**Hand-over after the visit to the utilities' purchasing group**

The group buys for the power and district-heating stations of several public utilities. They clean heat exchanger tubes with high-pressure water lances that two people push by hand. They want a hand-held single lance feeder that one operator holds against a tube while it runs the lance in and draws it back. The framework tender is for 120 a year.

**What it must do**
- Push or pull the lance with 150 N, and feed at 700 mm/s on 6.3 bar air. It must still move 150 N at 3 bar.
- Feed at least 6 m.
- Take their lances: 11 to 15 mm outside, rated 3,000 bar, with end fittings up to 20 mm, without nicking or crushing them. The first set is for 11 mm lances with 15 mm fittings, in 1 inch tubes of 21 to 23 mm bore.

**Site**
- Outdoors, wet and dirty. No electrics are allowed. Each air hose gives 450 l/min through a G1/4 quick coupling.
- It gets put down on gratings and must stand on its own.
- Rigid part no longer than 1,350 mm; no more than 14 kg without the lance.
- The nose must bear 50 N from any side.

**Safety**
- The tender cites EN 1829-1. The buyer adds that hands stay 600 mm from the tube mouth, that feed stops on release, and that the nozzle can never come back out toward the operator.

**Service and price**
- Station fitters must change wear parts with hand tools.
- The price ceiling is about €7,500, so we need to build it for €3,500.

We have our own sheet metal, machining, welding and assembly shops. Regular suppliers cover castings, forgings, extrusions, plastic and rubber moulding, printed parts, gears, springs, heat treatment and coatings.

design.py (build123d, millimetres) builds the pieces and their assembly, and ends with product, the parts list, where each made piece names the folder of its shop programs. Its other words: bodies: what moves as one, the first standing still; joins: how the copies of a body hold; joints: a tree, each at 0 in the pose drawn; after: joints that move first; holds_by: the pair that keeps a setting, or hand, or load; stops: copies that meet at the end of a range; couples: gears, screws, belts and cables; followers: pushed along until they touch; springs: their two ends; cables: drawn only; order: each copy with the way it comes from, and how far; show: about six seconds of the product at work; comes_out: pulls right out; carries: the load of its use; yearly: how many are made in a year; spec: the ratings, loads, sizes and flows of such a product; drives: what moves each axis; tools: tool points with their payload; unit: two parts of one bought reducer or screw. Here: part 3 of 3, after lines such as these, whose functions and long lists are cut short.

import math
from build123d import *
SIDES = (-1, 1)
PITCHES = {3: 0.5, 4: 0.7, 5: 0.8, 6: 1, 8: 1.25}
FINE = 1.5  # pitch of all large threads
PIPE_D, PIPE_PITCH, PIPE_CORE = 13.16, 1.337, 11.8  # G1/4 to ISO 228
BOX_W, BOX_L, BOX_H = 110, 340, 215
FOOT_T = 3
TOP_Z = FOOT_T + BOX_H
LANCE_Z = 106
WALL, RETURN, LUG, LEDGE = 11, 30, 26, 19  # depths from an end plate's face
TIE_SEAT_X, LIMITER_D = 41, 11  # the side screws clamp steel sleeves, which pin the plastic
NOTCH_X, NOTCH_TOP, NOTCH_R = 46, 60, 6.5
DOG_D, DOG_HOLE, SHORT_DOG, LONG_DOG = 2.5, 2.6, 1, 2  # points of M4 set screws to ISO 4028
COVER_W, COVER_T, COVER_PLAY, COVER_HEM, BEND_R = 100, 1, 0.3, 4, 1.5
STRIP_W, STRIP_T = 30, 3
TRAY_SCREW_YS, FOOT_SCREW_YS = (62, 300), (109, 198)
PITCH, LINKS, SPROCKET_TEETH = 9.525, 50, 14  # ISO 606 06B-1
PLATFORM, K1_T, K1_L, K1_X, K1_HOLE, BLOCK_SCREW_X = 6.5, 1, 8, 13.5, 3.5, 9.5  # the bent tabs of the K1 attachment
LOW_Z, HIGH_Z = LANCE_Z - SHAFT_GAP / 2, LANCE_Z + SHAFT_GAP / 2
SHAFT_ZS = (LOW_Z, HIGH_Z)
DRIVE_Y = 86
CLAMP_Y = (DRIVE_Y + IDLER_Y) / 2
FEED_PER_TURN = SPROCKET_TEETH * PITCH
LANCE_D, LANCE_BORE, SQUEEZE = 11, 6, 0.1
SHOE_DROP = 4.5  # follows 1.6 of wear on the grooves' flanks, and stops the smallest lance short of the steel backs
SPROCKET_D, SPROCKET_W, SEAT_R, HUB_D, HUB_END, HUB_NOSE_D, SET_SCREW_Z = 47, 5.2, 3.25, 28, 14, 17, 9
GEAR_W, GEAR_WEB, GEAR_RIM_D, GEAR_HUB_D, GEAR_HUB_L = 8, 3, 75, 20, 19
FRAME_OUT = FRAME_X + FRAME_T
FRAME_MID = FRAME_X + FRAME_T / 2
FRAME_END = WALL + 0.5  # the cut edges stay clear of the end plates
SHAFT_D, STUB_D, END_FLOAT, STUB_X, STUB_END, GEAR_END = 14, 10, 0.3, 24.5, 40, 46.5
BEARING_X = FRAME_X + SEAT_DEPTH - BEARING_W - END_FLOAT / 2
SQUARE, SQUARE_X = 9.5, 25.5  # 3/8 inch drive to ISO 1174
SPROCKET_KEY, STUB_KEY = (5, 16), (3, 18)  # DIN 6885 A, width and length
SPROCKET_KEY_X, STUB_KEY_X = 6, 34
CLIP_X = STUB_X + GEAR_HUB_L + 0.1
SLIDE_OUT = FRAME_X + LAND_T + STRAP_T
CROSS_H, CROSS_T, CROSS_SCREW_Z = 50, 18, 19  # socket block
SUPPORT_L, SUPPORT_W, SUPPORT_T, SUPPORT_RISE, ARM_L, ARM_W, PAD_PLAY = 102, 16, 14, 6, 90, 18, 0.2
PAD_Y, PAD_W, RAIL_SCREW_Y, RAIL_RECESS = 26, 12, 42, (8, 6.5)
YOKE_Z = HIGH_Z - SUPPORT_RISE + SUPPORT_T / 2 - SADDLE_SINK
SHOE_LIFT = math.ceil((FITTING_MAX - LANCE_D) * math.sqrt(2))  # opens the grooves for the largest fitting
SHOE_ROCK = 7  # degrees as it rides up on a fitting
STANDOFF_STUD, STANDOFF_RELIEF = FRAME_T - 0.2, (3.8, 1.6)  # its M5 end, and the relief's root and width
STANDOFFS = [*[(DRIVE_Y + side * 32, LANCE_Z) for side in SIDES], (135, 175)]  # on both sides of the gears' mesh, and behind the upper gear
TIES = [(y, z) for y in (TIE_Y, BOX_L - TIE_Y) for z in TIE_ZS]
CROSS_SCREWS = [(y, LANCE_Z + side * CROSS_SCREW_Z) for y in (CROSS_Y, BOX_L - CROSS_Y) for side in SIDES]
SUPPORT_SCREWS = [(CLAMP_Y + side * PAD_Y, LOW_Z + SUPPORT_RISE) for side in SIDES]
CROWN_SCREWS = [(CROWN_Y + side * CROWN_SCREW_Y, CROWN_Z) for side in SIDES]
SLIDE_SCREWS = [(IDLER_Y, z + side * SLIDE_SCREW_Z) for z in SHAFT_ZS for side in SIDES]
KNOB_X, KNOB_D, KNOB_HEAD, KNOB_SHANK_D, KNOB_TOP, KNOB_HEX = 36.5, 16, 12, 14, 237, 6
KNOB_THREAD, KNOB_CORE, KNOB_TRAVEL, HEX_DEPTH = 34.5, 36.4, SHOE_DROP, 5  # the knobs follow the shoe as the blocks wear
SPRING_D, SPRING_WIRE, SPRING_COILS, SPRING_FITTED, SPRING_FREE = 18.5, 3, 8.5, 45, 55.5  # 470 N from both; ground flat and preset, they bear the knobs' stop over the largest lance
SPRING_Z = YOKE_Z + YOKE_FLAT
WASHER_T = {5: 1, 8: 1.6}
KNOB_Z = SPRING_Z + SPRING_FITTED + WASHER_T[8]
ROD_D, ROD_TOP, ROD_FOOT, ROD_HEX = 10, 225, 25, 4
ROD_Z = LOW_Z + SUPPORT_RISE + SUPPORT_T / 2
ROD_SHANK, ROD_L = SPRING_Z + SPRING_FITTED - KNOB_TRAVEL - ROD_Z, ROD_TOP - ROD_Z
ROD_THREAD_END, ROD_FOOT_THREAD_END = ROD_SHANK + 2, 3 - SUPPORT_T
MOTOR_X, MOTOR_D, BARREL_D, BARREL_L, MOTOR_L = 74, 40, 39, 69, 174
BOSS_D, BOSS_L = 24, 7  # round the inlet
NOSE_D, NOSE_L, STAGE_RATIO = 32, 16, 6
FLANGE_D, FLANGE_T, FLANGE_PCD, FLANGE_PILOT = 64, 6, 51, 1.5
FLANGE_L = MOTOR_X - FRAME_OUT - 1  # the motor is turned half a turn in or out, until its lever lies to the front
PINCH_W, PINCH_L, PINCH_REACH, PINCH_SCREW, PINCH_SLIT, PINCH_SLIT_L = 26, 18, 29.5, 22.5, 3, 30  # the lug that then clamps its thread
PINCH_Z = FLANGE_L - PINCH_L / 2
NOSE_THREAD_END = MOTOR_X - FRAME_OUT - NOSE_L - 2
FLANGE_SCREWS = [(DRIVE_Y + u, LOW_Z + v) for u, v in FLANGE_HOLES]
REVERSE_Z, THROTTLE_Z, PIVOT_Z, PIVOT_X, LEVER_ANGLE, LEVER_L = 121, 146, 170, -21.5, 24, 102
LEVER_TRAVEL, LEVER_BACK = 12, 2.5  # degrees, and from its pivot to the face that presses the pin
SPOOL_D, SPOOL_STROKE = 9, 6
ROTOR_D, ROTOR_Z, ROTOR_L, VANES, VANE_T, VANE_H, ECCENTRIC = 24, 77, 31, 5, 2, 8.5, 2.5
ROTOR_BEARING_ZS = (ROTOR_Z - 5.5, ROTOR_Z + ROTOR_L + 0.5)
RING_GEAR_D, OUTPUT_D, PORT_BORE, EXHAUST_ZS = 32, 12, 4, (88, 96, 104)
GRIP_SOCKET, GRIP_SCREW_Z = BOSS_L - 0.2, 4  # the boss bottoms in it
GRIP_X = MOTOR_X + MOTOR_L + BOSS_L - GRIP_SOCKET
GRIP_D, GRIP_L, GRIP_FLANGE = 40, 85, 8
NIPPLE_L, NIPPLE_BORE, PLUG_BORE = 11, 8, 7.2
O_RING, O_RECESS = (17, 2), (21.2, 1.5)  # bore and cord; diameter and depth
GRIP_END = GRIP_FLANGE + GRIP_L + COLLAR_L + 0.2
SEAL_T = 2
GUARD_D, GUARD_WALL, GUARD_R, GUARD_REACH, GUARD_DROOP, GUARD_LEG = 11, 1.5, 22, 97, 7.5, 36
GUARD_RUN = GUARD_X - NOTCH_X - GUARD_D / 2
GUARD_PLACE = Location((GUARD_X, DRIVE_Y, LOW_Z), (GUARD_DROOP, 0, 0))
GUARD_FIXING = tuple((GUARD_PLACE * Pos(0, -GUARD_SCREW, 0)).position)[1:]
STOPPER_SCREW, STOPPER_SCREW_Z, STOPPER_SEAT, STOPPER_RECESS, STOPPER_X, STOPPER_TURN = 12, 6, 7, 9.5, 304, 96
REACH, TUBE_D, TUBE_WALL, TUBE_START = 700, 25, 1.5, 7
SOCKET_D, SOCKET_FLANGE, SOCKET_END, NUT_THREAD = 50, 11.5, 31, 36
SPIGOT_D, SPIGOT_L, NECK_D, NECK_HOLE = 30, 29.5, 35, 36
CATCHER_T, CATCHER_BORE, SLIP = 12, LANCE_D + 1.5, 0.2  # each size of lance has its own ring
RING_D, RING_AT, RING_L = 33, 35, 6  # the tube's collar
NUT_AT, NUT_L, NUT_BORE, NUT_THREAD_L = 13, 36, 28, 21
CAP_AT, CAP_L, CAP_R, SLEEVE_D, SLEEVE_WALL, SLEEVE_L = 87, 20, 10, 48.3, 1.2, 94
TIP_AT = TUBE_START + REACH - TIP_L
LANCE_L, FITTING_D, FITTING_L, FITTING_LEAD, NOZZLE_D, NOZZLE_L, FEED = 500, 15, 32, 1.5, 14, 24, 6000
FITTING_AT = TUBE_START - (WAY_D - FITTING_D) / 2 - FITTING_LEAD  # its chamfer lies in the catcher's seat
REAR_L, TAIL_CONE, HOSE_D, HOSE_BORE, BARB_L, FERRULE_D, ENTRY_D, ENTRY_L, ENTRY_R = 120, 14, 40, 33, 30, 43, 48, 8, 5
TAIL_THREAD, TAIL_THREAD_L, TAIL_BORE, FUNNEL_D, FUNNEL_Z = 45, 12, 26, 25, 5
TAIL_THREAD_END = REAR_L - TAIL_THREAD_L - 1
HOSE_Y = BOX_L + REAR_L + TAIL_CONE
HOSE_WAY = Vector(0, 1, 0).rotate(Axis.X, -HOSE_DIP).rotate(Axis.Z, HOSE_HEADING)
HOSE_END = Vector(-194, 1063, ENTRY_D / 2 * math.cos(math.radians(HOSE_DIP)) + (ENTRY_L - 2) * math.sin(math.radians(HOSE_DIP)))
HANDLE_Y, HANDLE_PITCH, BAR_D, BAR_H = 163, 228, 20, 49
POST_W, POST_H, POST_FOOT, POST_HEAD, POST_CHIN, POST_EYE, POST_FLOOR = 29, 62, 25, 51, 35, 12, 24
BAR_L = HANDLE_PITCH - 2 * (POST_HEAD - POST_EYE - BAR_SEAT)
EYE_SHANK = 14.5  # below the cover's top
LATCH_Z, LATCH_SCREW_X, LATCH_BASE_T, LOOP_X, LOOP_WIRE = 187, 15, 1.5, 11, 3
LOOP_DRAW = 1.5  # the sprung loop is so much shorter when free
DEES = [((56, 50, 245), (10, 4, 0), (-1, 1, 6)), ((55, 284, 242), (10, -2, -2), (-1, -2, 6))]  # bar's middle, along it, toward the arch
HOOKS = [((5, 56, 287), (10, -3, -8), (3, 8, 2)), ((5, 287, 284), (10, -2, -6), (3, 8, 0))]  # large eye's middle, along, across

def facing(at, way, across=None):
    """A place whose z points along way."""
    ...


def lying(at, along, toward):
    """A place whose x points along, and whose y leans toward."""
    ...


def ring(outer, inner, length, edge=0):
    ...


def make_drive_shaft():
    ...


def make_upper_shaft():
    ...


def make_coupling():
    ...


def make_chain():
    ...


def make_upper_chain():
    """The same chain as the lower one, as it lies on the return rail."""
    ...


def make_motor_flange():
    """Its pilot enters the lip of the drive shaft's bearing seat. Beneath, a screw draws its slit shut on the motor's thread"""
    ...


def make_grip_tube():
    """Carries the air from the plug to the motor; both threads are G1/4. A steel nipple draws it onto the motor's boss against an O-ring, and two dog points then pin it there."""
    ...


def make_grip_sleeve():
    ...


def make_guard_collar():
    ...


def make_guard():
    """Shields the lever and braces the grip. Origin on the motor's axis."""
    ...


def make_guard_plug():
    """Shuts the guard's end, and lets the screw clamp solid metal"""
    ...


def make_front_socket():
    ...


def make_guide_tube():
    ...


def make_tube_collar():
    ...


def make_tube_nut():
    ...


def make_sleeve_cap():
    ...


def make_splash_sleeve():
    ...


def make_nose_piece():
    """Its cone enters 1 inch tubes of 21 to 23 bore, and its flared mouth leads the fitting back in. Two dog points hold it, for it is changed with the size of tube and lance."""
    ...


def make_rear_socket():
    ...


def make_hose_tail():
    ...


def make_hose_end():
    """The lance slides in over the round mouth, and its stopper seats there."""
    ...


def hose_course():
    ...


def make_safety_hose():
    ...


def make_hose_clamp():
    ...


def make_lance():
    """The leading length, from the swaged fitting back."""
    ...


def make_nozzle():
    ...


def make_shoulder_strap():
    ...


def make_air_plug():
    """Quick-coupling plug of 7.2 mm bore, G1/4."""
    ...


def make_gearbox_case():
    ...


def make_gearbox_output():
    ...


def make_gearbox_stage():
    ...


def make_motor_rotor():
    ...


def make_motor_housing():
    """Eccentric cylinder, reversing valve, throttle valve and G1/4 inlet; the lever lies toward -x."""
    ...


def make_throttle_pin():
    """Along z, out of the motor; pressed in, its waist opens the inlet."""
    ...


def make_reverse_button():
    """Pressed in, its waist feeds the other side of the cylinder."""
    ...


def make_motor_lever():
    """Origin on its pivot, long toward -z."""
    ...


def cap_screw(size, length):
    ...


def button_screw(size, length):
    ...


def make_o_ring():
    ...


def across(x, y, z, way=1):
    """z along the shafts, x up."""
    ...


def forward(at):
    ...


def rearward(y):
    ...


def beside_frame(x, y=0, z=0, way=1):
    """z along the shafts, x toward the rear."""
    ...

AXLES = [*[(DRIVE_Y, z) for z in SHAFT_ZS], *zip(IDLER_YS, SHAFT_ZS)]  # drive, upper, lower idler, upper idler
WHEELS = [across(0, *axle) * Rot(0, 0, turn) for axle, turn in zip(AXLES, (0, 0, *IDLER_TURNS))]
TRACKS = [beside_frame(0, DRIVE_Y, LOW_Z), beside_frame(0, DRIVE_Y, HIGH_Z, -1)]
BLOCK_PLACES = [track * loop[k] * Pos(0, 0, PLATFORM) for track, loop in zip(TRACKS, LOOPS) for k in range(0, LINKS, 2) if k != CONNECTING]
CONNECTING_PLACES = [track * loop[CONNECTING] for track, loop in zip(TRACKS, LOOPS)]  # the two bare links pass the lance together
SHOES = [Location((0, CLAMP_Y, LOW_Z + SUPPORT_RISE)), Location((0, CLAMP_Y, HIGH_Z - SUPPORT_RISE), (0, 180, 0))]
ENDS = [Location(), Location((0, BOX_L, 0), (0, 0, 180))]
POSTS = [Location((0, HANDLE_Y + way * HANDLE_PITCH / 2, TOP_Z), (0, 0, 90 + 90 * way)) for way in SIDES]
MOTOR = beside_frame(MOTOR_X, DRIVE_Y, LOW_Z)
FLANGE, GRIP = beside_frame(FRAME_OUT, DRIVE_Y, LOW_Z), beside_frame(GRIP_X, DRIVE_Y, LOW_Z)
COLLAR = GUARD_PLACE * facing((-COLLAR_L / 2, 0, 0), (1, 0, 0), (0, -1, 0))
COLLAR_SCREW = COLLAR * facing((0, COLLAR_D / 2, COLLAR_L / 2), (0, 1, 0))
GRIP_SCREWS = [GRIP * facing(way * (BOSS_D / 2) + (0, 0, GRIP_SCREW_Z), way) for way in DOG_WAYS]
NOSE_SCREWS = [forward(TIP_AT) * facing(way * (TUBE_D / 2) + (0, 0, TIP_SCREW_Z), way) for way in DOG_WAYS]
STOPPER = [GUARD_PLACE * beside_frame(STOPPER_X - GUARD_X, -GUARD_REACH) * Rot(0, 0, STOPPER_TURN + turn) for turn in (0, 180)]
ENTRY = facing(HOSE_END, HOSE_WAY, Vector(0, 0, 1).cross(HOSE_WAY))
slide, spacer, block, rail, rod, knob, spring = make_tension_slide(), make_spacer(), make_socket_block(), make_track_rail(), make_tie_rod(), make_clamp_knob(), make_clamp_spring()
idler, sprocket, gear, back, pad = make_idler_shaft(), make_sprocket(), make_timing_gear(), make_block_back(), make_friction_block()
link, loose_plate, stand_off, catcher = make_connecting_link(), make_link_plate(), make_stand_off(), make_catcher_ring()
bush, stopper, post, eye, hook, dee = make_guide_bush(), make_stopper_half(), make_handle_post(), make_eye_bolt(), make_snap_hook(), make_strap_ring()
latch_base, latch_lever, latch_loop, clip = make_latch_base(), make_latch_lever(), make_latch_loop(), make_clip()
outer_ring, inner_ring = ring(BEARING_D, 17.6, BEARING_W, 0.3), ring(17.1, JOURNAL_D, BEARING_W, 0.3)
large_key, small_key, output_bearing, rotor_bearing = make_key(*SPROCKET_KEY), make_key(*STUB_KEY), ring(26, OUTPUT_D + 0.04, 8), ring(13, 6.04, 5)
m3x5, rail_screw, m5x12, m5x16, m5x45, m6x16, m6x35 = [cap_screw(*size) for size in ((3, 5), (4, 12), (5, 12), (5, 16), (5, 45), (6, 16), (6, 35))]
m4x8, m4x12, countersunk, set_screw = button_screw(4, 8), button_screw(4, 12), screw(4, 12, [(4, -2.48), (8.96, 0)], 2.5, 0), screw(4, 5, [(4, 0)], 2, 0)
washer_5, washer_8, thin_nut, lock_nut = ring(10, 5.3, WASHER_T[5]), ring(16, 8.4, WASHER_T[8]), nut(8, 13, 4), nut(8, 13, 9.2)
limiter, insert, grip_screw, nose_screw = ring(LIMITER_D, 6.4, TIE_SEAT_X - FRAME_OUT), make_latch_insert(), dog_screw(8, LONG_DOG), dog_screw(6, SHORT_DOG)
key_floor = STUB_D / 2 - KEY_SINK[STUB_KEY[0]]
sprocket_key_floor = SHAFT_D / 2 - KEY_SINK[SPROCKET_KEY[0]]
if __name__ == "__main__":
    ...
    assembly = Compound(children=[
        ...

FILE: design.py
        *[across(-FRAME_OUT, y, z, -1) * stand_off for y, z in STANDOFFS],  # Stand-off
        *[Location((side * KNOB_X, CLAMP_Y, ROD_Z)) * rod for side in SIDES],  # Tie rod
        *[facing((side * KNOB_X, CLAMP_Y, ROD_Z - SUPPORT_T), (0, 0, -1), (0, 1, 0)) * lock_nut for side in SIDES],  # Tie rod nut
        *[Location((side * KNOB_X, CLAMP_Y, SPRING_Z)) * spring for side in SIDES],  # Clamp spring
        *[Location((side * KNOB_X, CLAMP_Y, KNOB_Z - WASHER_T[8])) * washer_8 for side in SIDES],  # Spring washer
        *[Location((side * KNOB_X, CLAMP_Y, KNOB_Z)) * knob for side in SIDES],  # Clamp knob
        across(0, *AXLES[0]) * make_drive_shaft(),  # Drive shaft-1
        across(0, *AXLES[1]) * make_upper_shaft(),  # Upper shaft-1
        *[wheel * idler for wheel in WHEELS[2:]],  # Idler shaft
        *[wheel * sprocket for wheel in WHEELS],  # Sprocket
        *[wheel * Pos(sprocket_key_floor, 0, SPROCKET_KEY_X) * large_key for wheel in WHEELS],  # Sprocket key
        *[wheel * facing((sprocket_key_floor + SPROCKET_KEY[0] + 5, 0, SET_SCREW_Z), (1, 0, 0)) * set_screw for wheel in WHEELS],  # Set screw, thread lock
        *[across(-STUB_X - GEAR_HUB_L, *axle) * gear for axle in AXLES[:2]],  # Timing gear
        *[across(-STUB_KEY_X, *axle) * Pos(key_floor, 0, 0) * small_key for axle in AXLES[:2]],  # Key
        *[across(-CLIP_X, *axle, -1) * clip for axle in AXLES[:2]],  # Gear clip
        across(SQUARE_X, *AXLES[0]) * make_coupling(),  # Coupling-1
        *[across(side * BEARING_X, *axle, side) * outer_ring for side in SIDES for axle in AXLES],  # Bearing outer ring
        *[across(side * BEARING_X, *axle, side) * inner_ring for side in SIDES for axle in AXLES],  # Bearing inner ring
        TRACKS[0] * make_chain(),  # Chain-1
        TRACKS[1] * make_upper_chain(),  # Upper chain-1
        *[place * link for place in CONNECTING_PLACES],  # Connecting link
        *[place * loose_plate for place in CONNECTING_PLACES],  # Link plate
        *[place * back for place in BLOCK_PLACES],  # Block back
        *[place * pad for place in BLOCK_PLACES],  # Friction block
        *[place * facing((side * BLOCK_SCREW_X, 0, -K1_T), (0, 0, -1)) * m3x5 for place in BLOCK_PLACES for side in SIDES],  # Block screw, thread lock
        *[shoe * facing((0, side * RAIL_SCREW_Y, RAIL_RECESS[1] - SUPPORT_T / 2), (0, 0, -1)) * rail_screw for shoe in SHOES for side in SIDES],  # Rail screw, thread lock
        *[across(side * FRAME_OUT, y, z, side) * m5x16 for side in SIDES for y, z in CROWN_SCREWS],  # Return rail screw, thread lock
        *[across(side * FRAME_OUT, y, z, side) * m6x16 for side in SIDES for y, z in CROSS_SCREWS],  # Socket block screw, thread lock
        *[across(side * FRAME_OUT, y, z, side) * m5x16 for side in SIDES for y, z in SUPPORT_SCREWS],  # Frame screw, thread lock
        *[across(side * SLIDE_OUT, y, z, side) * washer_5 for side in SIDES for y, z in SLIDE_SCREWS],  # Slide washer
        *[across(side * (SLIDE_OUT + WASHER_T[5]), y, z, side) * m5x12 for side in SIDES for y, z in SLIDE_SCREWS],  # Slide screw
        *[facing((side * FRAME_MID, BOX_L - FRAME_END, z), (0, 1, 0)) * m5x45 for side in SIDES for z in SHAFT_ZS],  # Jack screw, thread lock
        *[across(side * FRAME_OUT, y, z, side) * limiter for side in SIDES for y, z in TIES],  # End plate sleeve
        *[across(side * TIE_SEAT_X, y, z, side) * m6x35 for side in SIDES for y, z in TIES],  # End plate screw
        *[facing((side * FRAME_MID, y, FOOT_T), (0, 0, -1)) * m4x8 for side in SIDES for y in TRAY_SCREW_YS],  # Tray screw
        *[facing((side * FRAME_MID, y, 0.02), (0, 0, -1)) * countersunk for side in SIDES for y in FOOT_SCREW_YS],  # Foot screw
        FLANGE * make_motor_flange(),  # Motor flange-1

        *[across(FRAME_OUT + FLANGE_T, y, z) * m5x12 for y, z in FLANGE_SCREWS],  # Flange screw, thread lock
        FLANGE * facing((PINCH_W / 2, -PINCH_SCREW, PINCH_Z), (1, 0, 0)) * cap_screw(6, 25),  # Pinch screw, thread lock-1
        MOTOR * make_gearbox_case(),  # Gearbox case-1
        across(MOTOR_X, *AXLES[0]) * make_gearbox_output(),  # Gearbox output-1
        *[MOTOR * Pos(0, 0, z) * output_bearing for z in (-NOSE_L, -7)],  # Gearbox bearing
        MOTOR * make_gearbox_stage(),  # Gearbox stage-1
        MOTOR * make_motor_rotor(),  # Motor rotor-1
        *[MOTOR * Pos(0, 0, z) * rotor_bearing for z in ROTOR_BEARING_ZS],  # Rotor bearing
        MOTOR * make_motor_housing(),  # Motor housing-1
        MOTOR * facing((0, 0, THROTTLE_Z), (-1, 0, 0)) * make_throttle_pin(),  # Throttle pin-1
        MOTOR * facing((3.5, 0, THROTTLE_Z), (1, 0, 0)) * ring(8, 6.8, 14.5),  # Throttle spring-1
        MOTOR * facing((0, 0, REVERSE_Z), (1, 0, 0)) * make_reverse_button(),  # Reverse button-1
        MOTOR * facing((-8, 0, REVERSE_Z), (-1, 0, 0)) * ring(8, 7, 10),  # Reverse spring-1
        MOTOR * Location((PIVOT_X, 0, PIVOT_Z), (0, LEVER_ANGLE, 0)) * make_motor_lever(),  # Motor lever-1
        GRIP * make_grip_tube(),  # Grip tube-1
        GRIP * Pos(0, 0, GRIP_SOCKET - NIPPLE_L) * ring(PIPE_D, NIPPLE_BORE, 2 * NIPPLE_L, 0.5),  # Grip nipple, thread lock-1
        GRIP * Pos(0, 0, GRIP_SOCKET + O_RECESS[1] / 2) * make_o_ring(),  # Grip seal-1
        *[place * grip_screw for place in GRIP_SCREWS],  # Grip screw, thread lock
        GRIP * Pos(0, 0, GRIP_FLANGE) * make_grip_sleeve(),  # Grip sleeve-1
        COLLAR * make_guard_collar(),  # Guard collar-1
        COLLAR_SCREW * set_screw,  # Collar screw, thread lock-1
        GUARD_PLACE * make_guard(),  # Guard-1
        GUARD_PLACE * facing((-GUARD_RUN, GUARD_LEG - GUARD_REACH, 0), (0, -1, 0), (1, 0, 0)) * make_guard_plug(),  # Guard plug-1
        across(FRAME_OUT, *GUARD_FIXING) * ring(LIMITER_D, 6.4, NOTCH_X - FRAME_OUT),  # Guard sleeve-1
        across(NOTCH_X + GUARD_D, *GUARD_FIXING) * washer_5,  # Guard washer-1
        across(NOTCH_X + GUARD_D + WASHER_T[5], *GUARD_FIXING) * button_screw(5, 40),  # Guard screw, thread lock-1
        beside_frame(GRIP_X + GRIP_END, DRIVE_Y, LOW_Z) * ring(20.6, 13.7, SEAL_T),  # Plug seal-1
        beside_frame(GRIP_X + GRIP_END + SEAL_T, DRIVE_Y, LOW_Z) * make_air_plug(),  # Air plug-1
        *[half * stopper for half in STOPPER],  # Stopper half
        *[half * facing((STOPPER_SEAT, STOPPER_SCREW, STOPPER_SCREW_Z), (1, 0, 0)) * m5x16 for half in STOPPER],  # Stopper screw
        forward(0) * make_front_socket(),  # Front socket-1
        *[end * rearward(SPIGOT_L) * bush for end in ENDS],  # Guide bush
        *[forward(TUBE_START - CATCHER_T) * Rot(0, 0, turn) * catcher for turn in (0, 180)],  # Catcher ring
        forward(TUBE_START) * make_guide_tube(),  # Guide tube-1
        forward(RING_AT) * make_tube_collar(),  # Tube collar-1
        forward(NUT_AT) * make_tube_nut(),  # Tube nut-1
        forward(CAP_AT) * make_sleeve_cap(),  # Sleeve cap-1
        forward(CAP_AT + CAP_L) * make_splash_sleeve(),  # Splash sleeve-1
        forward(TIP_AT) * make_nose_piece(),  # Nose piece-1
        *[place * nose_screw for place in NOSE_SCREWS],  # Nose screw, thread lock
        forward(FITTING_AT) * make_lance(),  # Lance-1
        forward(FITTING_AT) * make_nozzle(),  # Nozzle-1
        rearward(BOX_L) * make_rear_socket(),  # Rear socket-1
        rearward(BOX_L + REAR_L) * make_hose_tail(),  # Hose tail-1
        Location() * make_safety_hose(),  # Safety hose-1
        rearward(HOSE_Y) * ring(FERRULE_D, HOSE_D - 0.6, BARB_L),  # Hose ferrule-1
        ENTRY * make_hose_end(),  # Hose end-1
        ENTRY * Pos(0, 0, -14) * make_hose_clamp(),  # Hose clamp-1
        *[place * post for place in POSTS],  # Handle post
        facing((0, HANDLE_Y - BAR_L / 2, TOP_Z + BAR_H), (0, 1, 0)) * ring(BAR_D, BAR_D - 4, BAR_L),  # Handle bar-1
        *[place * eye for place in POSTS],  # Eye bolt
        *[place * Location((0, 0, POST_FLOOR), 30) * thin_nut for place in POSTS],  # Eye nut
        *[place * facing((0, 0, -COVER_T - STRIP_T), (0, 0, -1)) * lock_nut for place in POSTS],  # Handle nut
        *[end * Pos(0, 0, LATCH_Z) * latch_base for end in ENDS],  # Latch base
        *[end * Pos(0, 0, LATCH_Z) * latch_lever for end in ENDS],  # Latch lever
        *[end * Pos(0, 0, LATCH_Z) * latch_loop for end in ENDS],  # Latch loop
        *[end * facing((side * LATCH_SCREW_X, -LATCH_BASE_T, LATCH_Z), (0, -1, 0)) * m4x12 for end in ENDS for side in SIDES],  # Latch screw, thread lock
        *[lying(*place) * hook for place in HOOKS],  # Snap hook
        *[lying(*place) * dee for place in DEES],  # Strap ring
        Location() * make_shoulder_strap(),  # Shoulder strap-1
    ])


def made(name, material, finish, *threads, **words):
    return {name: {"folder": name.lower().replace(" ", "_").replace("-", "_"), "material": material, "finish": finish, **({"threads": list(threads)} if threads else {}), **words}}


def thread(male, d, pitch, start, end):
    return {"male": male, "d": d, "pitch": pitch, "from": [0, 0, start], "to": [0, 0, end]}


def unit(name, material, finish, grams, **words):
    return {"bought": name, "material": material, "finish": finish, "grams": grams, **words}


def copies(name, *numbers):
    return [f"{name}-{k}" for k in numbers]


def first(name, count):
    return copies(name, *range(1, count + 1))


def put(names, way, travel, **words):
    return {"put": [names] if isinstance(names, str) else names, "from": list(way), "travel": travel, **words}


FEED_FORCE, FEED_SPEED, AIR_BAR, MOTOR_TORQUE, STALL_TORQUE = 150, 700, 6.3, 9.5, 19  # N, mm/s, bar, N m, N m
KNOB_TURN = 360 / PITCHES[8]  # degrees a mm
KNOBS_SLACK = {name: SHOE_LIFT * KNOB_TURN for name in ("left knob", "right knob")}
SHEET, BAR, HARD, ALLOY, SPRING_STEEL = "stainless steel 304", "stainless steel 303", "stainless steel 420", "aluminium 6061-T6", "stainless spring steel 301"
BRIGHT, ANODISED, BLACK = "stainless steel", "aluminium", "#16161c plastic"
AIR_MOTOR = "reversible vane air motor with lever throttle and 36:1 planetary gearbox, 3/8 inch square drive, 200 W at 6.3 bar, 9.5 N m at 200 rpm, 19 N m at stall, 400 rpm free"
HANDLE, LATCH, STRAP = "tubular carry handle 228 mm, M8", f"stainless toggle latch with sprung wire loop, {LOOP_DRAW} mm of draw, and a sprung catch that locks its lever shut", "shoulder strap 45 mm with pad, D-rings and a sprung wire snap clip at each end"
CHAIN = f"lube-free stainless roller chain 06B-1 with oil-filled sintered bushes and hardened rollers, {LINKS - 1} links, K1 attachments on both sides of each outer link"
LINK = "plain stainless connecting link 06B-1 with spring clip"
LANCE = "flexible high-pressure lance 11 x 6 with swaged fitting and nozzle"
UP, DOWN, LEFT, RIGHT, FRONT, REAR = (0, 0, 1), (0, 0, -1), (-1, 0, 0), (1, 0, 0), (0, -1, 0), (0, 1, 0)
SHAFTS = ["Drive shaft-1", "Upper shaft-1", "Idler shaft-1", "Idler shaft-2"]
AXLE_NAMES = ["drive shaft", "upper shaft", "lower idler", "upper idler"]
CHAINS, BLOCKS = ["Chain-1", "Upper chain-1"], len(BLOCK_PLACES) // 2
MOTOR_PARTS = ["Gearbox case-1", "Gearbox output-1", *first("Gearbox bearing", 2), "Gearbox stage-1", "Motor rotor-1", *first("Rotor bearing", 2), "Motor housing-1",
               "Throttle pin-1", "Throttle spring-1", "Reverse button-1", "Reverse spring-1", "Motor lever-1"]


def axle_parts(k):
    return [SHAFTS[k - 1], f"Sprocket-{k}", f"Sprocket key-{k}", f"Set screw, thread lock-{k}", *copies("Bearing inner ring", k, k + 4)]


def axle_steps(k):
    """Both bearings are pressed onto the shaft by their inner rings."""
    bearings = [put([f"Bearing outer ring-{n}", f"Bearing inner ring-{n}"], way, 35) for n, way in ((k, LEFT), (k + 4, RIGHT))]
    keyed = WHEELS[k - 1].x_axis.direction
    return {"group": AXLE_NAMES[k - 1], "steps": [{"put": [SHAFTS[k - 1]]}, put(f"Sprocket key-{k}", keyed, 10), put(f"Sprocket-{k}", RIGHT, 50), put(f"Set screw, thread lock-{k}", keyed, 10), *bearings]}


def shoe_steps(k, support, toward):
    return [{"put": [support]}, put(f"Track rail-{k}", toward, 10), put(copies("Rail screw, thread lock", 2 * k - 1, 2 * k), [-v for v in toward], 18)]


def track_steps(k):
    """Each block is moulded round its back, and screwed to the chain while that lies open on the bench."""
    moulded, steps = [], [{"put": [CHAINS[k - 1]]}]
    for n in range((k - 1) * BLOCKS + 1, k * BLOCKS + 1):
        here = BLOCK_PLACES[n - 1]
        out, aside = here.z_axis.direction, here.x_axis.direction
        moulded.append({"group": f"block {n}", "steps": [{"put": [f"Block back-{n}"]}, put(f"Friction block-{n}", out, 12)]})
        steps.append(put(f"@block {n}", out, 6))
        steps += [{"put": [f"Block screw, thread lock-{m}"], "path": [list(out * -6), list(aside * side * 12)]} for m, side in zip((2 * n - 1, 2 * n), SIDES)]
    return [*moulded, {"group": f"track {k}", "steps": steps}]


def closing_steps(k):
    """The track is led round its sprockets, and its bare link is closed from both sides: the lower one through the frame's windows, the upper one over its top. A worn track comes out as one, the same way."""
    aside = CONNECTING_PLACES[k - 1].x_axis.direction
    return [{"put": [f"@track {k}"], "in_place": "opened"}, put(f"Connecting link-{k}", -aside, 40), put(f"Link plate-{k}", aside, 40)]


def screwed_in(name, places, travel):
    return [put(f"{name}-{k}", place.z_axis.direction, travel) for k, place in enumerate(places, 1)]


product = {
    "name": "Hand-held single lance feeder for heat exchanger tube cleaning",
    "yearly": 120,
    "pieces": {
        **made("Front plate", "HDPE", BLACK), **made("Rear plate", "HDPE", BLACK), **made("Cover", SHEET, BRIGHT), **made("Cover side", SHEET, BRIGHT),
        **made("Cover strip", "aluminium 5052-H32", ANODISED), **made("Bottom tray", "aluminium 5052-H32", ANODISED), **made("Foot plate", SHEET, BRIGHT),
        **made("Left frame plate", ALLOY, ANODISED), **made("Right frame plate", ALLOY, ANODISED), **made("Spacer", ALLOY, ANODISED), **made("Tension slide", ALLOY, ANODISED),
        **made("Socket block", ALLOY, ANODISED, thread(False, SPIGOT_D, FINE, 0, CROSS_T)),
        **made("Lower support", ALLOY, ANODISED), **made("Upper support", ALLOY, ANODISED), **made("Track rail", HARD, BRIGHT),
        **made("Tie rod", BAR, BRIGHT, thread(True, 8, PITCHES[8], -ROD_FOOT, ROD_FOOT_THREAD_END), thread(True, 8, PITCHES[8], ROD_THREAD_END, ROD_L)),
        **made("Clamp knob", BAR, BRIGHT, thread(False, 8, PITCHES[8], 0, KNOB_THREAD)), **made("Clamp spring", SPRING_STEEL, BRIGHT),
        **made("Drive shaft", BAR, BRIGHT), **made("Upper shaft", BAR, BRIGHT), **made("Idler shaft", BAR, BRIGHT), **made("Sprocket", BAR, BRIGHT), **made("Timing gear", HARD, BRIGHT), **made("Coupling", BAR, BRIGHT),
        **made("Block back", SHEET, BRIGHT), **made("Friction block", "TPU", "#c8781e rubber"),
        **made("Motor flange", ALLOY, ANODISED, thread(False, NOSE_D, FINE, NOSE_THREAD_END, FLANGE_L)),
        **made("Grip tube", ALLOY, ANODISED, thread(False, PIPE_D, PIPE_PITCH, GRIP_SOCKET + O_RECESS[1], GRIP_SOCKET + NIPPLE_L + 2), thread(False, PIPE_D, PIPE_PITCH, GRIP_END - NIPPLE_L, GRIP_END)),
        **made("Grip sleeve", "rubber NBR", "#15151f rubber"), **made("Guard collar", SHEET, BRIGHT), **made("Guard", SHEET, BRIGHT), **made("Guard plug", SHEET, BRIGHT), **made("Stopper half", ALLOY, "polished aluminium"),
        **made("Front socket", BAR, BRIGHT, thread(True, SPIGOT_D, FINE, -SPIGOT_L, -WALL), thread(True, NUT_THREAD, FINE, SOCKET_FLANGE, SOCKET_END)),
        **made("Guide bush", "acetal (POM)", "white plastic"), **made("Catcher ring", HARD, BRIGHT), **made("Guide tube", SHEET, BRIGHT), **made("Tube collar", SHEET, BRIGHT),
        **made("Tube nut", BAR, BRIGHT, thread(False, NUT_THREAD, FINE, 0, NUT_THREAD_L)),
        **made("Sleeve cap", SHEET, BRIGHT), **made("Splash sleeve", SHEET, BRIGHT), **made("Nose piece", SHEET, BRIGHT),
        **made("Rear socket", ALLOY, ANODISED, thread(True, SPIGOT_D, FINE, -SPIGOT_L, -WALL), thread(False, TAIL_THREAD, FINE, TAIL_THREAD_END, REAR_L)),
        **made("Hose tail", ALLOY, ANODISED, thread(True, TAIL_THREAD, FINE, -TAIL_THREAD_L, 0)), **made("Hose end", ALLOY, ANODISED),
        **made("Clamp yoke", BAR, BRIGHT), **made("Latch insert", BAR, BRIGHT), **made("Return rail", "acetal (POM)", "white plastic"),
        **made("Stand-off", BAR, BRIGHT, thread(True, 5, PITCHES[5], -STANDOFF_STUD, 0)),
        "Gearbox case": unit(AIR_MOTOR, "steel", "chrome", 250, threads=[thread(True, NOSE_D, FINE, -NOSE_L, 0)]),
        "Gearbox output": unit(AIR_MOTOR, "steel", "steel", 125), "Gearbox stage": unit(AIR_MOTOR, "steel", "steel", 110), "Gearbox bearing": unit(AIR_MOTOR, "steel", "steel", 19),
        "Motor rotor": unit(AIR_MOTOR, "steel", "steel", 90), "Rotor bearing": unit(AIR_MOTOR, "steel", "steel", 3),
        "Motor housing": unit(AIR_MOTOR, "aluminium", "chrome", 420, threads=[thread(False, PIPE_D, PIPE_PITCH, MOTOR_L + BOSS_L - NIPPLE_L - 2, MOTOR_L + BOSS_L)]),
        "Throttle pin": unit(AIR_MOTOR, "brass", "brass", 12), "Throttle spring": unit(AIR_MOTOR, "spring steel", "steel", 1), "Motor lever": unit(AIR_MOTOR, "steel", "blackened steel", 22),
        "Reverse button": unit(AIR_MOTOR, "steel", BLACK, 15), "Reverse spring": unit(AIR_MOTOR, "spring steel", "steel", 1),
        "Air plug": unit("quick-coupling air plug 7.2 mm, G1/4", "brass", "chrome", 22, threads=[thread(True, PIPE_D, PIPE_PITCH, -10.5, 0)]),
        "Grip nipple, thread lock": unit("stainless close nipple G1/4 x 22", SHEET, BRIGHT, 12, threads=[thread(True, PIPE_D, PIPE_PITCH, 0, 2 * NIPPLE_L)]),
        "Grip screw, thread lock": unit("set screw with dog point ISO 4028 M4x8", SHEET, BRIGHT, 0.6, threads=[thread(True, 4, PITCHES[4], 0, 8 - LONG_DOG)]),
        "Nose screw, thread lock": unit("set screw with dog point ISO 4028 M4x6", SHEET, BRIGHT, 0.4, threads=[thread(True, 4, PITCHES[4], 0, 6 - SHORT_DOG)]),
        "End plate sleeve": unit("stainless spacer sleeve 11 x 6.4 x 15", SHEET, BRIGHT, 7), "Guard sleeve": unit("stainless spacer sleeve 11 x 6.4 x 20", SHEET, BRIGHT, 10),
        "Grip seal": {"bought": "ORING 17x2", "material": "rubber NBR", "finish": "#15151f rubber"},
        "Plug seal": unit("bonded sealing washer G1/4", SHEET, BRIGHT, 3),
        "Chain": unit(CHAIN, SHEET, BRIGHT, 228), "Upper chain": unit(CHAIN, SHEET, BRIGHT, 228), "Connecting link": unit(LINK, SHEET, BRIGHT, 2.5), "Link plate": unit(LINK, SHEET, BRIGHT, 1.2),
        "Bearing outer ring": {"bought": "BEARING 6001", "material": "stainless steel 420", "grams": 14}, "Bearing inner ring": {"bought": "BEARING 6001", "material": "stainless steel 420", "grams": 7},
        "Sprocket key": unit("parallel key DIN 6885 A 5x5x16", "stainless steel 316", BRIGHT, 3), "Key": unit("parallel key DIN 6885 A 3x3x18", "stainless steel 316", BRIGHT, 1.2),
        "Lance": unit(LANCE, "PA6", "#e8601c plastic", 90), "Nozzle": unit(LANCE, "stainless steel 420", BRIGHT, 55),
        "Safety hose": unit("braided rubber hose 33 x 40, 665 long", "rubber EPDM", "#1448b4 rubber", 340), "Hose ferrule": unit("crimp ferrule 43 x 30", "aluminium", ANODISED, 16),
        "Hose clamp": unit("worm-drive hose clamp 32-50", SHEET, BRIGHT, 18),
        "Handle post": unit(HANDLE, "PA6-GF30", "#1c1e2c plastic", 45), "Handle bar": unit(HANDLE, "aluminium", ANODISED, 55),
        "Eye bolt": unit("eye bolt M8 x 70", SHEET, BRIGHT, 34, threads=[thread(True, 8, PITCHES[8], -EYE_SHANK, POST_FLOOR + 16)]),
        "Latch base": unit(LATCH, SHEET, BRIGHT, 10), "Latch lever": unit(LATCH, SHEET, BRIGHT, 11), "Latch loop": unit(LATCH, SPRING_STEEL, BRIGHT, 8),
        "Snap hook": unit(STRAP, SPRING_STEEL, BRIGHT, 14, flexible=True), "Strap ring": unit(STRAP, SHEET, BRIGHT, 18), "Shoulder strap": unit(STRAP, "fabric", "#101018 fabric", 90),
        **{name: {"bought": size, "material": SHEET, "finish": BRIGHT} for name, size in {
            "Block screw, thread lock": "ISO4762 M3x5", "Frame screw, thread lock": "ISO4762 M5x16", "Socket block screw, thread lock": "ISO4762 M6x16", "Stopper screw": "ISO4762 M5x16", "Slide screw": "ISO4762 M5x12",
            "Flange screw, thread lock": "ISO4762 M5x12", "Jack screw, thread lock": "ISO4762 M5x45", "End plate screw": "ISO4762 M6x35", "Tray screw": "ISO7380 M4x8", "Latch screw, thread lock": "ISO7380 M4x12",
            "Guard screw, thread lock": "ISO7380 M5x40", "Foot screw": "ISO10642 M4x12", "Set screw, thread lock": "ISO4026 M4x5", "Gear clip": "DIN6799 8", "Slide washer": "ISO7089 M5",
            "Rail screw, thread lock": "ISO4762 M4x12", "Return rail screw, thread lock": "ISO4762 M5x16",
            "Pinch screw, thread lock": "ISO4762 M6x25", "Collar screw, thread lock": "ISO4026 M4x5", "Guard washer": "ISO7089 M5", "Spring washer": "ISO7089 M8", "Eye nut": "ISO4035 M8", "Handle nut": "ISO7040 M8", "Tie rod nut": "ISO7040 M8"}.items()},
    },
    "bodies": {
        "frame": ["Left frame plate-1"],
        "drive shaft": [*axle_parts(1), "Timing gear-1", "Gear clip-1", "Key-1", "Coupling-1", "Gearbox output-1"],
        "upper shaft": [*axle_parts(2), "Timing gear-2", "Gear clip-2", "Key-2"],
        "lower idler": axle_parts(3), "upper idler": axle_parts(4),
        "gearbox stage": ["Gearbox stage-1"], "rotor": ["Motor rotor-1"],
        "lance": ["Lance-1", "Nozzle-1"],
        "yoke": ["Clamp yoke-1"], "upper shoe": ["Upper support-1", "Track rail-2", *copies("Rail screw, thread lock", 3, 4)],
        "left knob": ["Clamp knob-1", "Spring washer-1"], "right knob": ["Clamp knob-2", "Spring washer-2"],
        "lever": ["Motor lever-1"], "throttle": ["Throttle pin-1"], "reverse": ["Reverse button-1"],
    },
    "joins": [
        ["Motor flange-1", "Gearbox case-1", "clamp"], *[[f"Latch insert-{k}", plate, "press"] for k, plate in enumerate(["Front plate-1"] * 2 + ["Rear plate-1"] * 2, 1)],
        *[[f"Bearing inner ring-{k}", axle, "press"] for k, axle in enumerate(SHAFTS * 2, 1)],
        *[[f"Friction block-{k}", f"Block back-{k}", "overmould"] for k in range(1, 2 * BLOCKS + 1)],
        ["Guide bush-1", "Front socket-1", "snap"], ["Guide bush-2", "Rear socket-1", "snap"], ["Grip sleeve-1", "Grip tube-1", "press"],
        # TIG welds; the guard and its plug are drilled afterwards
        ["Cover side-1", "Cover-1", "weld"], *[["Guard-1", piece, "weld"] for piece in ("Guard collar-1", "Guard plug-1")], ["Splash sleeve-1", "Sleeve cap-1", "weld"], *[[piece, "Guide tube-1", "weld"] for piece in ("Tube collar-1", "Sleeve cap-1")],
        *[[half, "Guard-1", "clamp"] for half in first("Stopper half", 2)],
        ["Safety hose-1", "Hose tail-1", "crimp"], ["Hose ferrule-1", "Safety hose-1", "crimp"], ["Hose end-1", "Safety hose-1", "press"], ["Hose clamp-1", "Safety hose-1", "clamp"],
        *[[f"Snap hook-{k}", f"Eye bolt-{k}", "snap"] for k in (1, 2)],
    ],
    "joints": [
        {"name": "feed", "type": "slide", "on": "frame", "moves": "lance", "at": [0, CLAMP_Y, LANCE_Z], "axis": FRONT, "range": [0, FEED], "comes_out": True},
        *[{"name": name, "type": "hinge", "on": "frame", "moves": name, "at": [0, *axle], "axis": RIGHT} for name, axle in zip(AXLE_NAMES, AXLES)],
        *[{"name": name, "type": "hinge", "on": "frame", "moves": name, "at": [MOTOR_X + z, *AXLES[0]], "axis": RIGHT} for name, z in (("gearbox stage", 40), ("rotor", ROTOR_Z))],
        # The knobs are slackened to let a fitting through, and stay on their rods for the largest; then they are set 8 turns down from where the springs begin to press.
        {"name": "yoke", "type": "slide", "on": "frame", "moves": "yoke", "at": [0, CLAMP_Y, YOKE_Z], "axis": UP, "range": [-SHOE_DROP, SHOE_LIFT], "after": KNOBS_SLACK},
        {"name": "upper shoe", "type": "hinge", "on": "yoke", "moves": "upper shoe", "at": [0, CLAMP_Y, YOKE_Z], "axis": RIGHT, "range": [-SHOE_ROCK, SHOE_ROCK], "holds_by": "load",
         "after": {**KNOBS_SLACK, "yoke": SHOE_LIFT / 2}},
        *[{"name": name, "type": "screw", "on": "frame", "moves": name, "at": [side * KNOB_X, CLAMP_Y, KNOB_Z], "axis": UP, "pitch": PITCHES[8], "range": [rise * KNOB_TURN for rise in (-KNOB_TRAVEL, ROD_TOP - KNOB_Z)],
           "holds_by": [f"Clamp knob-{k}", f"Tie rod-{k}"], "comes_out": True} for k, name, side in ((1, "left knob", -1), (2, "right knob", 1))],
        {"name": "lever", "type": "hinge", "on": "frame", "moves": "lever", "at": [MOTOR_X + PIVOT_Z, DRIVE_Y + PIVOT_X, LOW_Z], "axis": DOWN, "range": [0, LEVER_TRAVEL], "holds_by": "hand"},
        {"name": "throttle", "type": "slide", "on": "frame", "moves": "throttle", "at": [MOTOR_X + THROTTLE_Z, *AXLES[0]], "axis": REAR, "range": [0, SPOOL_STROKE]},
        {"name": "reverse", "type": "slide", "on": "frame", "moves": "reverse", "at": [MOTOR_X + REVERSE_Z, *AXLES[0]], "axis": FRONT, "range": [0, SPOOL_STROKE]},
    ],
    "stops": [
        {"joint": "feed", "at": 0, "between": ["Nozzle-1", "Catcher ring-1"]},
        *[{"joint": "yoke", "at": at, "between": ["Clamp yoke-1", "Left frame plate-1"]} for at in (-SHOE_DROP, SHOE_LIFT)],
        *[{"joint": name, "at": -KNOB_TRAVEL * KNOB_TURN, "between": [f"Spring washer-{k}", f"Tie rod-{k}"]} for k, name in ((1, "left knob"), (2, "right knob"))],
        *[{"joint": joint, "at": at, "between": [spool, "Motor housing-1"]} for joint, spool in (("throttle", "Throttle pin-1"), ("reverse", "Reverse button-1")) for at in (0, SPOOL_STROKE)],
    ],
    "couples": [
        # The chain drives the lance through its blocks, by friction: wet, they slip from about 200 N, before the motor stalls
        {"follows": "feed", "drive": "drive shaft", "ratio": FEED_PER_TURN / 360, "between": ["Lance-1", "Sprocket-1"], "belt": "Chain-1"},
        {"follows": "upper shaft", "drive": "drive shaft", "ratio": -1, "between": ["Timing gear-2", "Timing gear-1"]},
        {"follows": "lower idler", "drive": "drive shaft", "between": ["Sprocket-3", "Sprocket-1"], "belt": "Chain-1"},
        {"follows": "upper idler", "drive": "upper shaft", "between": ["Sprocket-4", "Sprocket-2"], "belt": "Upper chain-1"},
        {"follows": "gearbox stage", "drive": "drive shaft", "ratio": STAGE_RATIO, "between": ["Gearbox stage-1", "Gearbox output-1"], "unit": True},
        {"follows": "rotor", "drive": "gearbox stage", "ratio": STAGE_RATIO, "between": ["Motor rotor-1", "Gearbox stage-1"], "unit": True},
    ],
    "followers": [{"joint": "throttle", "between": ["Throttle pin-1", "Motor lever-1"], "toward": -1}],
    "springs": [
        *[{"copy": f"Clamp spring-{k}", "from": ["yoke", [side * KNOB_X, CLAMP_Y, SPRING_Z]], "to": [body, [side * KNOB_X, CLAMP_Y, SPRING_Z + SPRING_FITTED]]} for k, body, side in ((1, "left knob", -1), (2, "right knob", 1))],
        {"copy": "Throttle spring-1", "from": ["frame", [MOTOR_X + THROTTLE_Z, DRIVE_Y + 18, LOW_Z]], "to": ["throttle", [MOTOR_X + THROTTLE_Z, DRIVE_Y + 3.5, LOW_Z]]},
        {"copy": "Reverse spring-1", "from": ["frame", [MOTOR_X + REVERSE_Z, DRIVE_Y - 18, LOW_Z]], "to": ["reverse", [MOTOR_X + REVERSE_Z, DRIVE_Y - 8, LOW_Z]]},
    ],
    # The rollers of both chains roll on steel and turn on oiled bushes, and drag with 130 N under the clamp; with 150 N at the lance and the gears' loss that asks 6.3 N m.
    # The motor's torque falls in a line from stall to its free speed: it feeds up to 750 mm/s without load, and 595 at 150 N. The air panel's regulator sets it slower.
    "drives": [{"joint": "drive shaft", "by": ["Gearbox case-1", "Gearbox output-1"], "rated": MOTOR_TORQUE, "peak": STALL_TORQUE, "speed": round(FEED_SPEED / FEED_PER_TURN * 360), "brake": False}],
    "tools": [{"on": "Nozzle-1", "at": [0, -FITTING_AT - FITTING_L - NOZZLE_L, LANCE_Z], "payload_kg": 0}],
    # There are no electrics. Air of 3 to 6.3 bar, up to 380 l/min while it feeds, passes plug, grip tube, throttle and reversing spool to the vanes; letting go of the lever cuts it.
    # The lance trails on through the safety hose toward the foot valve.
    "cables": [{"d": LANCE_D, "finish": "#e8601c plastic", "through": [["lance", [0, LANCE_L - FITTING_AT, LANCE_Z], REAR], *[["frame", list(hose_course() @ t), list(hose_course() % t)] for t in (0.1, 0.3, 0.5, 0.65, 0.75, 0.85, 0.95)],
                                                                        ["frame", list(HOSE_END + HOSE_WAY * ENTRY_L), list(HOSE_WAY)]]}],
    "order": [
        *[axle_steps(k) for k in range(1, 5)], *track_steps(1), *track_steps(2),
        {"group": "lower shoe", "steps": shoe_steps(1, "Lower support-1", UP)}, {"group": "upper shoe", "steps": [*shoe_steps(2, "Upper support-1", DOWN), put("Clamp yoke-1", UP, 15)]},
        {"group": "right side", "steps": [{"put": ["Right frame plate-1"]}, put(copies("Tension slide", 3, 4), RIGHT, 12), *[put(copies(piece, 5, 6, 7, 8), RIGHT, 14) for piece in ("Slide washer", "Slide screw")]]},
        {"group": "front plate", "steps": [{"put": ["Front plate-1"]}, put(copies("Latch insert", 1, 2), REAR, 15)]},
        {"group": "rear plate", "steps": [{"put": ["Rear plate-1"]}, put(copies("Latch insert", 3, 4), FRONT, 15)]},
        {"group": "front socket", "steps": [{"put": ["Front socket-1"]}, put("Guide bush-1", REAR, 15)]},
        {"group": "rear socket", "steps": [{"put": ["Rear socket-1"]}, put("Guide bush-2", FRONT, 15)]},
        {"group": "grip", "steps": [{"put": ["Grip tube-1"]}, put("Grip sleeve-1", RIGHT, 105), put("Grip nipple, thread lock-1", LEFT, 20), put("Grip seal-1", LEFT, 15)]},
        {"group": "guard", "steps": [{"put": ["Guard collar-1"]}, put("Guard-1", (GUARD_PLACE * Rot(90, 0, 0)).z_axis.direction, 10), put("Guard plug-1", GUARD_PLACE.y_axis.direction, 15)]},
        *[{"group": f"eye {k}", "steps": [{"put": [f"Eye bolt-{k}"]}, put(f"Eye nut-{k}", DOWN, 40)]} for k in (1, 2)],
        {"group": "cover", "steps": [{"put": ["Cover-1"]}, put("Cover side-1", RIGHT, 10), put([*first("Handle post", 2), "Handle bar-1"], UP, 10),
                                     put("@eye 1", UP, 80), put("@eye 2", UP, 80), put("Cover strip-1", DOWN, 15), put(first("Handle nut", 2), DOWN, 15)]},
        {"group": "hose", "steps": [{"put": ["Safety hose-1"]}, put("Hose ferrule-1", FRONT, 35), put("Hose tail-1", FRONT, 35), put("Hose clamp-1", HOSE_WAY, 20), put("Hose end-1", HOSE_WAY, 35)]},
        {"group": "lance", "steps": [{"put": ["Lance-1", "Nozzle-1"]}, put("Catcher ring-1", RIGHT, 20), put("Catcher ring-2", LEFT, 20)]},
        {"group": "guide tube", "steps": [{"put": ["Guide tube-1"]}, put("Tube collar-1", REAR, 40), put("Tube nut-1", FRONT, 670), put("Sleeve cap-1", FRONT, 600), put("Splash sleeve-1", FRONT, 590), put("Nose piece-1", FRONT, 25),
                                          *screwed_in("Nose screw, thread lock", NOSE_SCREWS, 10)]},
        # The left plate lies flat, and all that follows stands in it until the right one closes the frame; no fit there is pressed.
        {"put": ["Left frame plate-1"]}, put(copies("Tension slide", 1, 2), LEFT, 12), *[put(first(piece, 4), LEFT, 14) for piece in ("Slide washer", "Slide screw")],
        put("@lower shoe", RIGHT, 40), put([*first("Spacer", 4), *first("Socket block", 2)], RIGHT, 10), put([*first("Socket block screw, thread lock", 4), *first("Frame screw, thread lock", 2)], LEFT, 18),
        *[put(f"@{name}", RIGHT, 40) for name in (*AXLE_NAMES, "upper shoe")],
        put(copies("Return rail screw, thread lock", 1, 2), LEFT, 18), put("Return rail-1", RIGHT, 15),
        put("@right side", RIGHT, 40), put([*copies("Socket block screw, thread lock", 5, 6, 7, 8), *copies("Frame screw, thread lock", 3, 4), *copies("Return rail screw, thread lock", 3, 4)], RIGHT, 18),
        *closing_steps(1), *closing_steps(2), put(first("Jack screw, thread lock", 4), REAR, 48),
        {"put": first("Key", 2), "path": [[0, 0, 2], [-25, 0, 0]]},
        put("Timing gear-1", LEFT, 25), put("Timing gear-2", LEFT, 25), put(first("Gear clip", 2), DOWN, 12), put(first("Stand-off", len(STANDOFFS)), LEFT, 12),
        put(first("Tie rod", 2), UP, 120), put(first("Tie rod nut", 2), DOWN, 12), put(first("Clamp spring", 2), UP, 75), put(first("Spring washer", 2), UP, 35), put(first("Clamp knob", 2), UP, 35),
        put("@front plate", FRONT, 25), put("@rear plate", REAR, 25),
        *[put(copies(piece, *numbers), way, 55) for numbers, way in (((1, 2, 3, 4), LEFT), ((5, 6, 7, 8), RIGHT)) for piece in ("End plate sleeve", "End plate screw")],
        put("@front socket", FRONT, 55), put("@rear socket", REAR, 55),
        put("Coupling-1", RIGHT, 20), put("Motor flange-1", RIGHT, 35), put(first("Flange screw, thread lock", 4), RIGHT, 14), put(MOTOR_PARTS, RIGHT, 40), put("Pinch screw, thread lock-1", REAR, 28),

        put("@grip", RIGHT, 15), *screwed_in("Grip screw, thread lock", GRIP_SCREWS, 12), put("Guard sleeve-1", RIGHT, 30), put("@guard", RIGHT, 25), put("Guard washer-1", RIGHT, 5), put("Guard screw, thread lock-1", RIGHT, 42),
        *screwed_in("Collar screw, thread lock", [COLLAR_SCREW], 8), put("Plug seal-1", RIGHT, 5), put("Air plug-1", RIGHT, 15),
        *[put(f"Stopper half-{k}", half.x_axis.direction, 15) for k, half in enumerate(STOPPER, 1)], *[put(f"Stopper screw-{k}", half.x_axis.direction, 25) for k, half in enumerate(STOPPER, 1)],
        put("Bottom tray-1", DOWN, 50), put(first("Tray screw", 4), DOWN, 10), put("Foot plate-1", DOWN, 15), put(first("Foot screw", 4), DOWN, 14),
        put("@cover", UP, 220),
        *[{"put": [f"Latch base-{k}", f"Latch lever-{k}", f"Latch loop-{k}"], "path": [[0, 0, 10], [0, way * 25, 0]]} for k, way in ((1, -1), (2, 1))],
        put(copies("Latch screw, thread lock", 1, 2), FRONT, 14), put(copies("Latch screw, thread lock", 3, 4), REAR, 14),
        put("@hose", REAR, 20), put("@lance", FRONT, 520), put("@guide tube", FRONT, 60),
        put([*first("Snap hook", 2), *first("Strap ring", 2), "Shoulder strap-1"], (1, 1, 2), 60),
    ],
    "show": [{"move": {"lever": LEVER_TRAVEL}, "seconds": 0.4}, {"move": {"drive shaft": 3060}, "seconds": 1.7, "steady": True}, {"move": {"reverse": SPOOL_STROKE}, "seconds": 0.4},
             {"move": {"drive shaft": 0}, "seconds": 1.7, "steady": True}, {"move": {"lever": 0, "reverse": 0}, "seconds": 0.4}, {"move": {"left knob": -540, "right knob": -540}, "seconds": 1.2}],
    "carries": [{"on": ["Handle bar-1"], "newtons": 120, "way": UP}],
    "spec": {"grams": 11080, "use": "held, outdoor, wet", "mates": [["Grip tube-1", "G1/4"]],
             "work": [{"drive": "drive shaft", "by": "motor", "out": "feed", "travel": FEED_PER_TURN, "newtons": FEED_FORCE, "rated": MOTOR_TORQUE * 1000}],
             "loads": [{"joint": "drive shaft", "newton_metres": STALL_TORQUE}, {"in": "Grip tube-1", "bar": AIR_BAR}],
             "flows": [{"of": "air", "bar": AIR_BAR, "in": [GRIP_X + GRIP_END + 24, *AXLES[0]], "out": [MOTOR_X + EXHAUST_ZS[1], DRIVE_Y, LOW_Z - MOTOR_D / 2 + 2],
                        "open": {"lever": LEVER_TRAVEL}, "shut": {"lever": 0}, "bore": PORT_BORE}]},
}
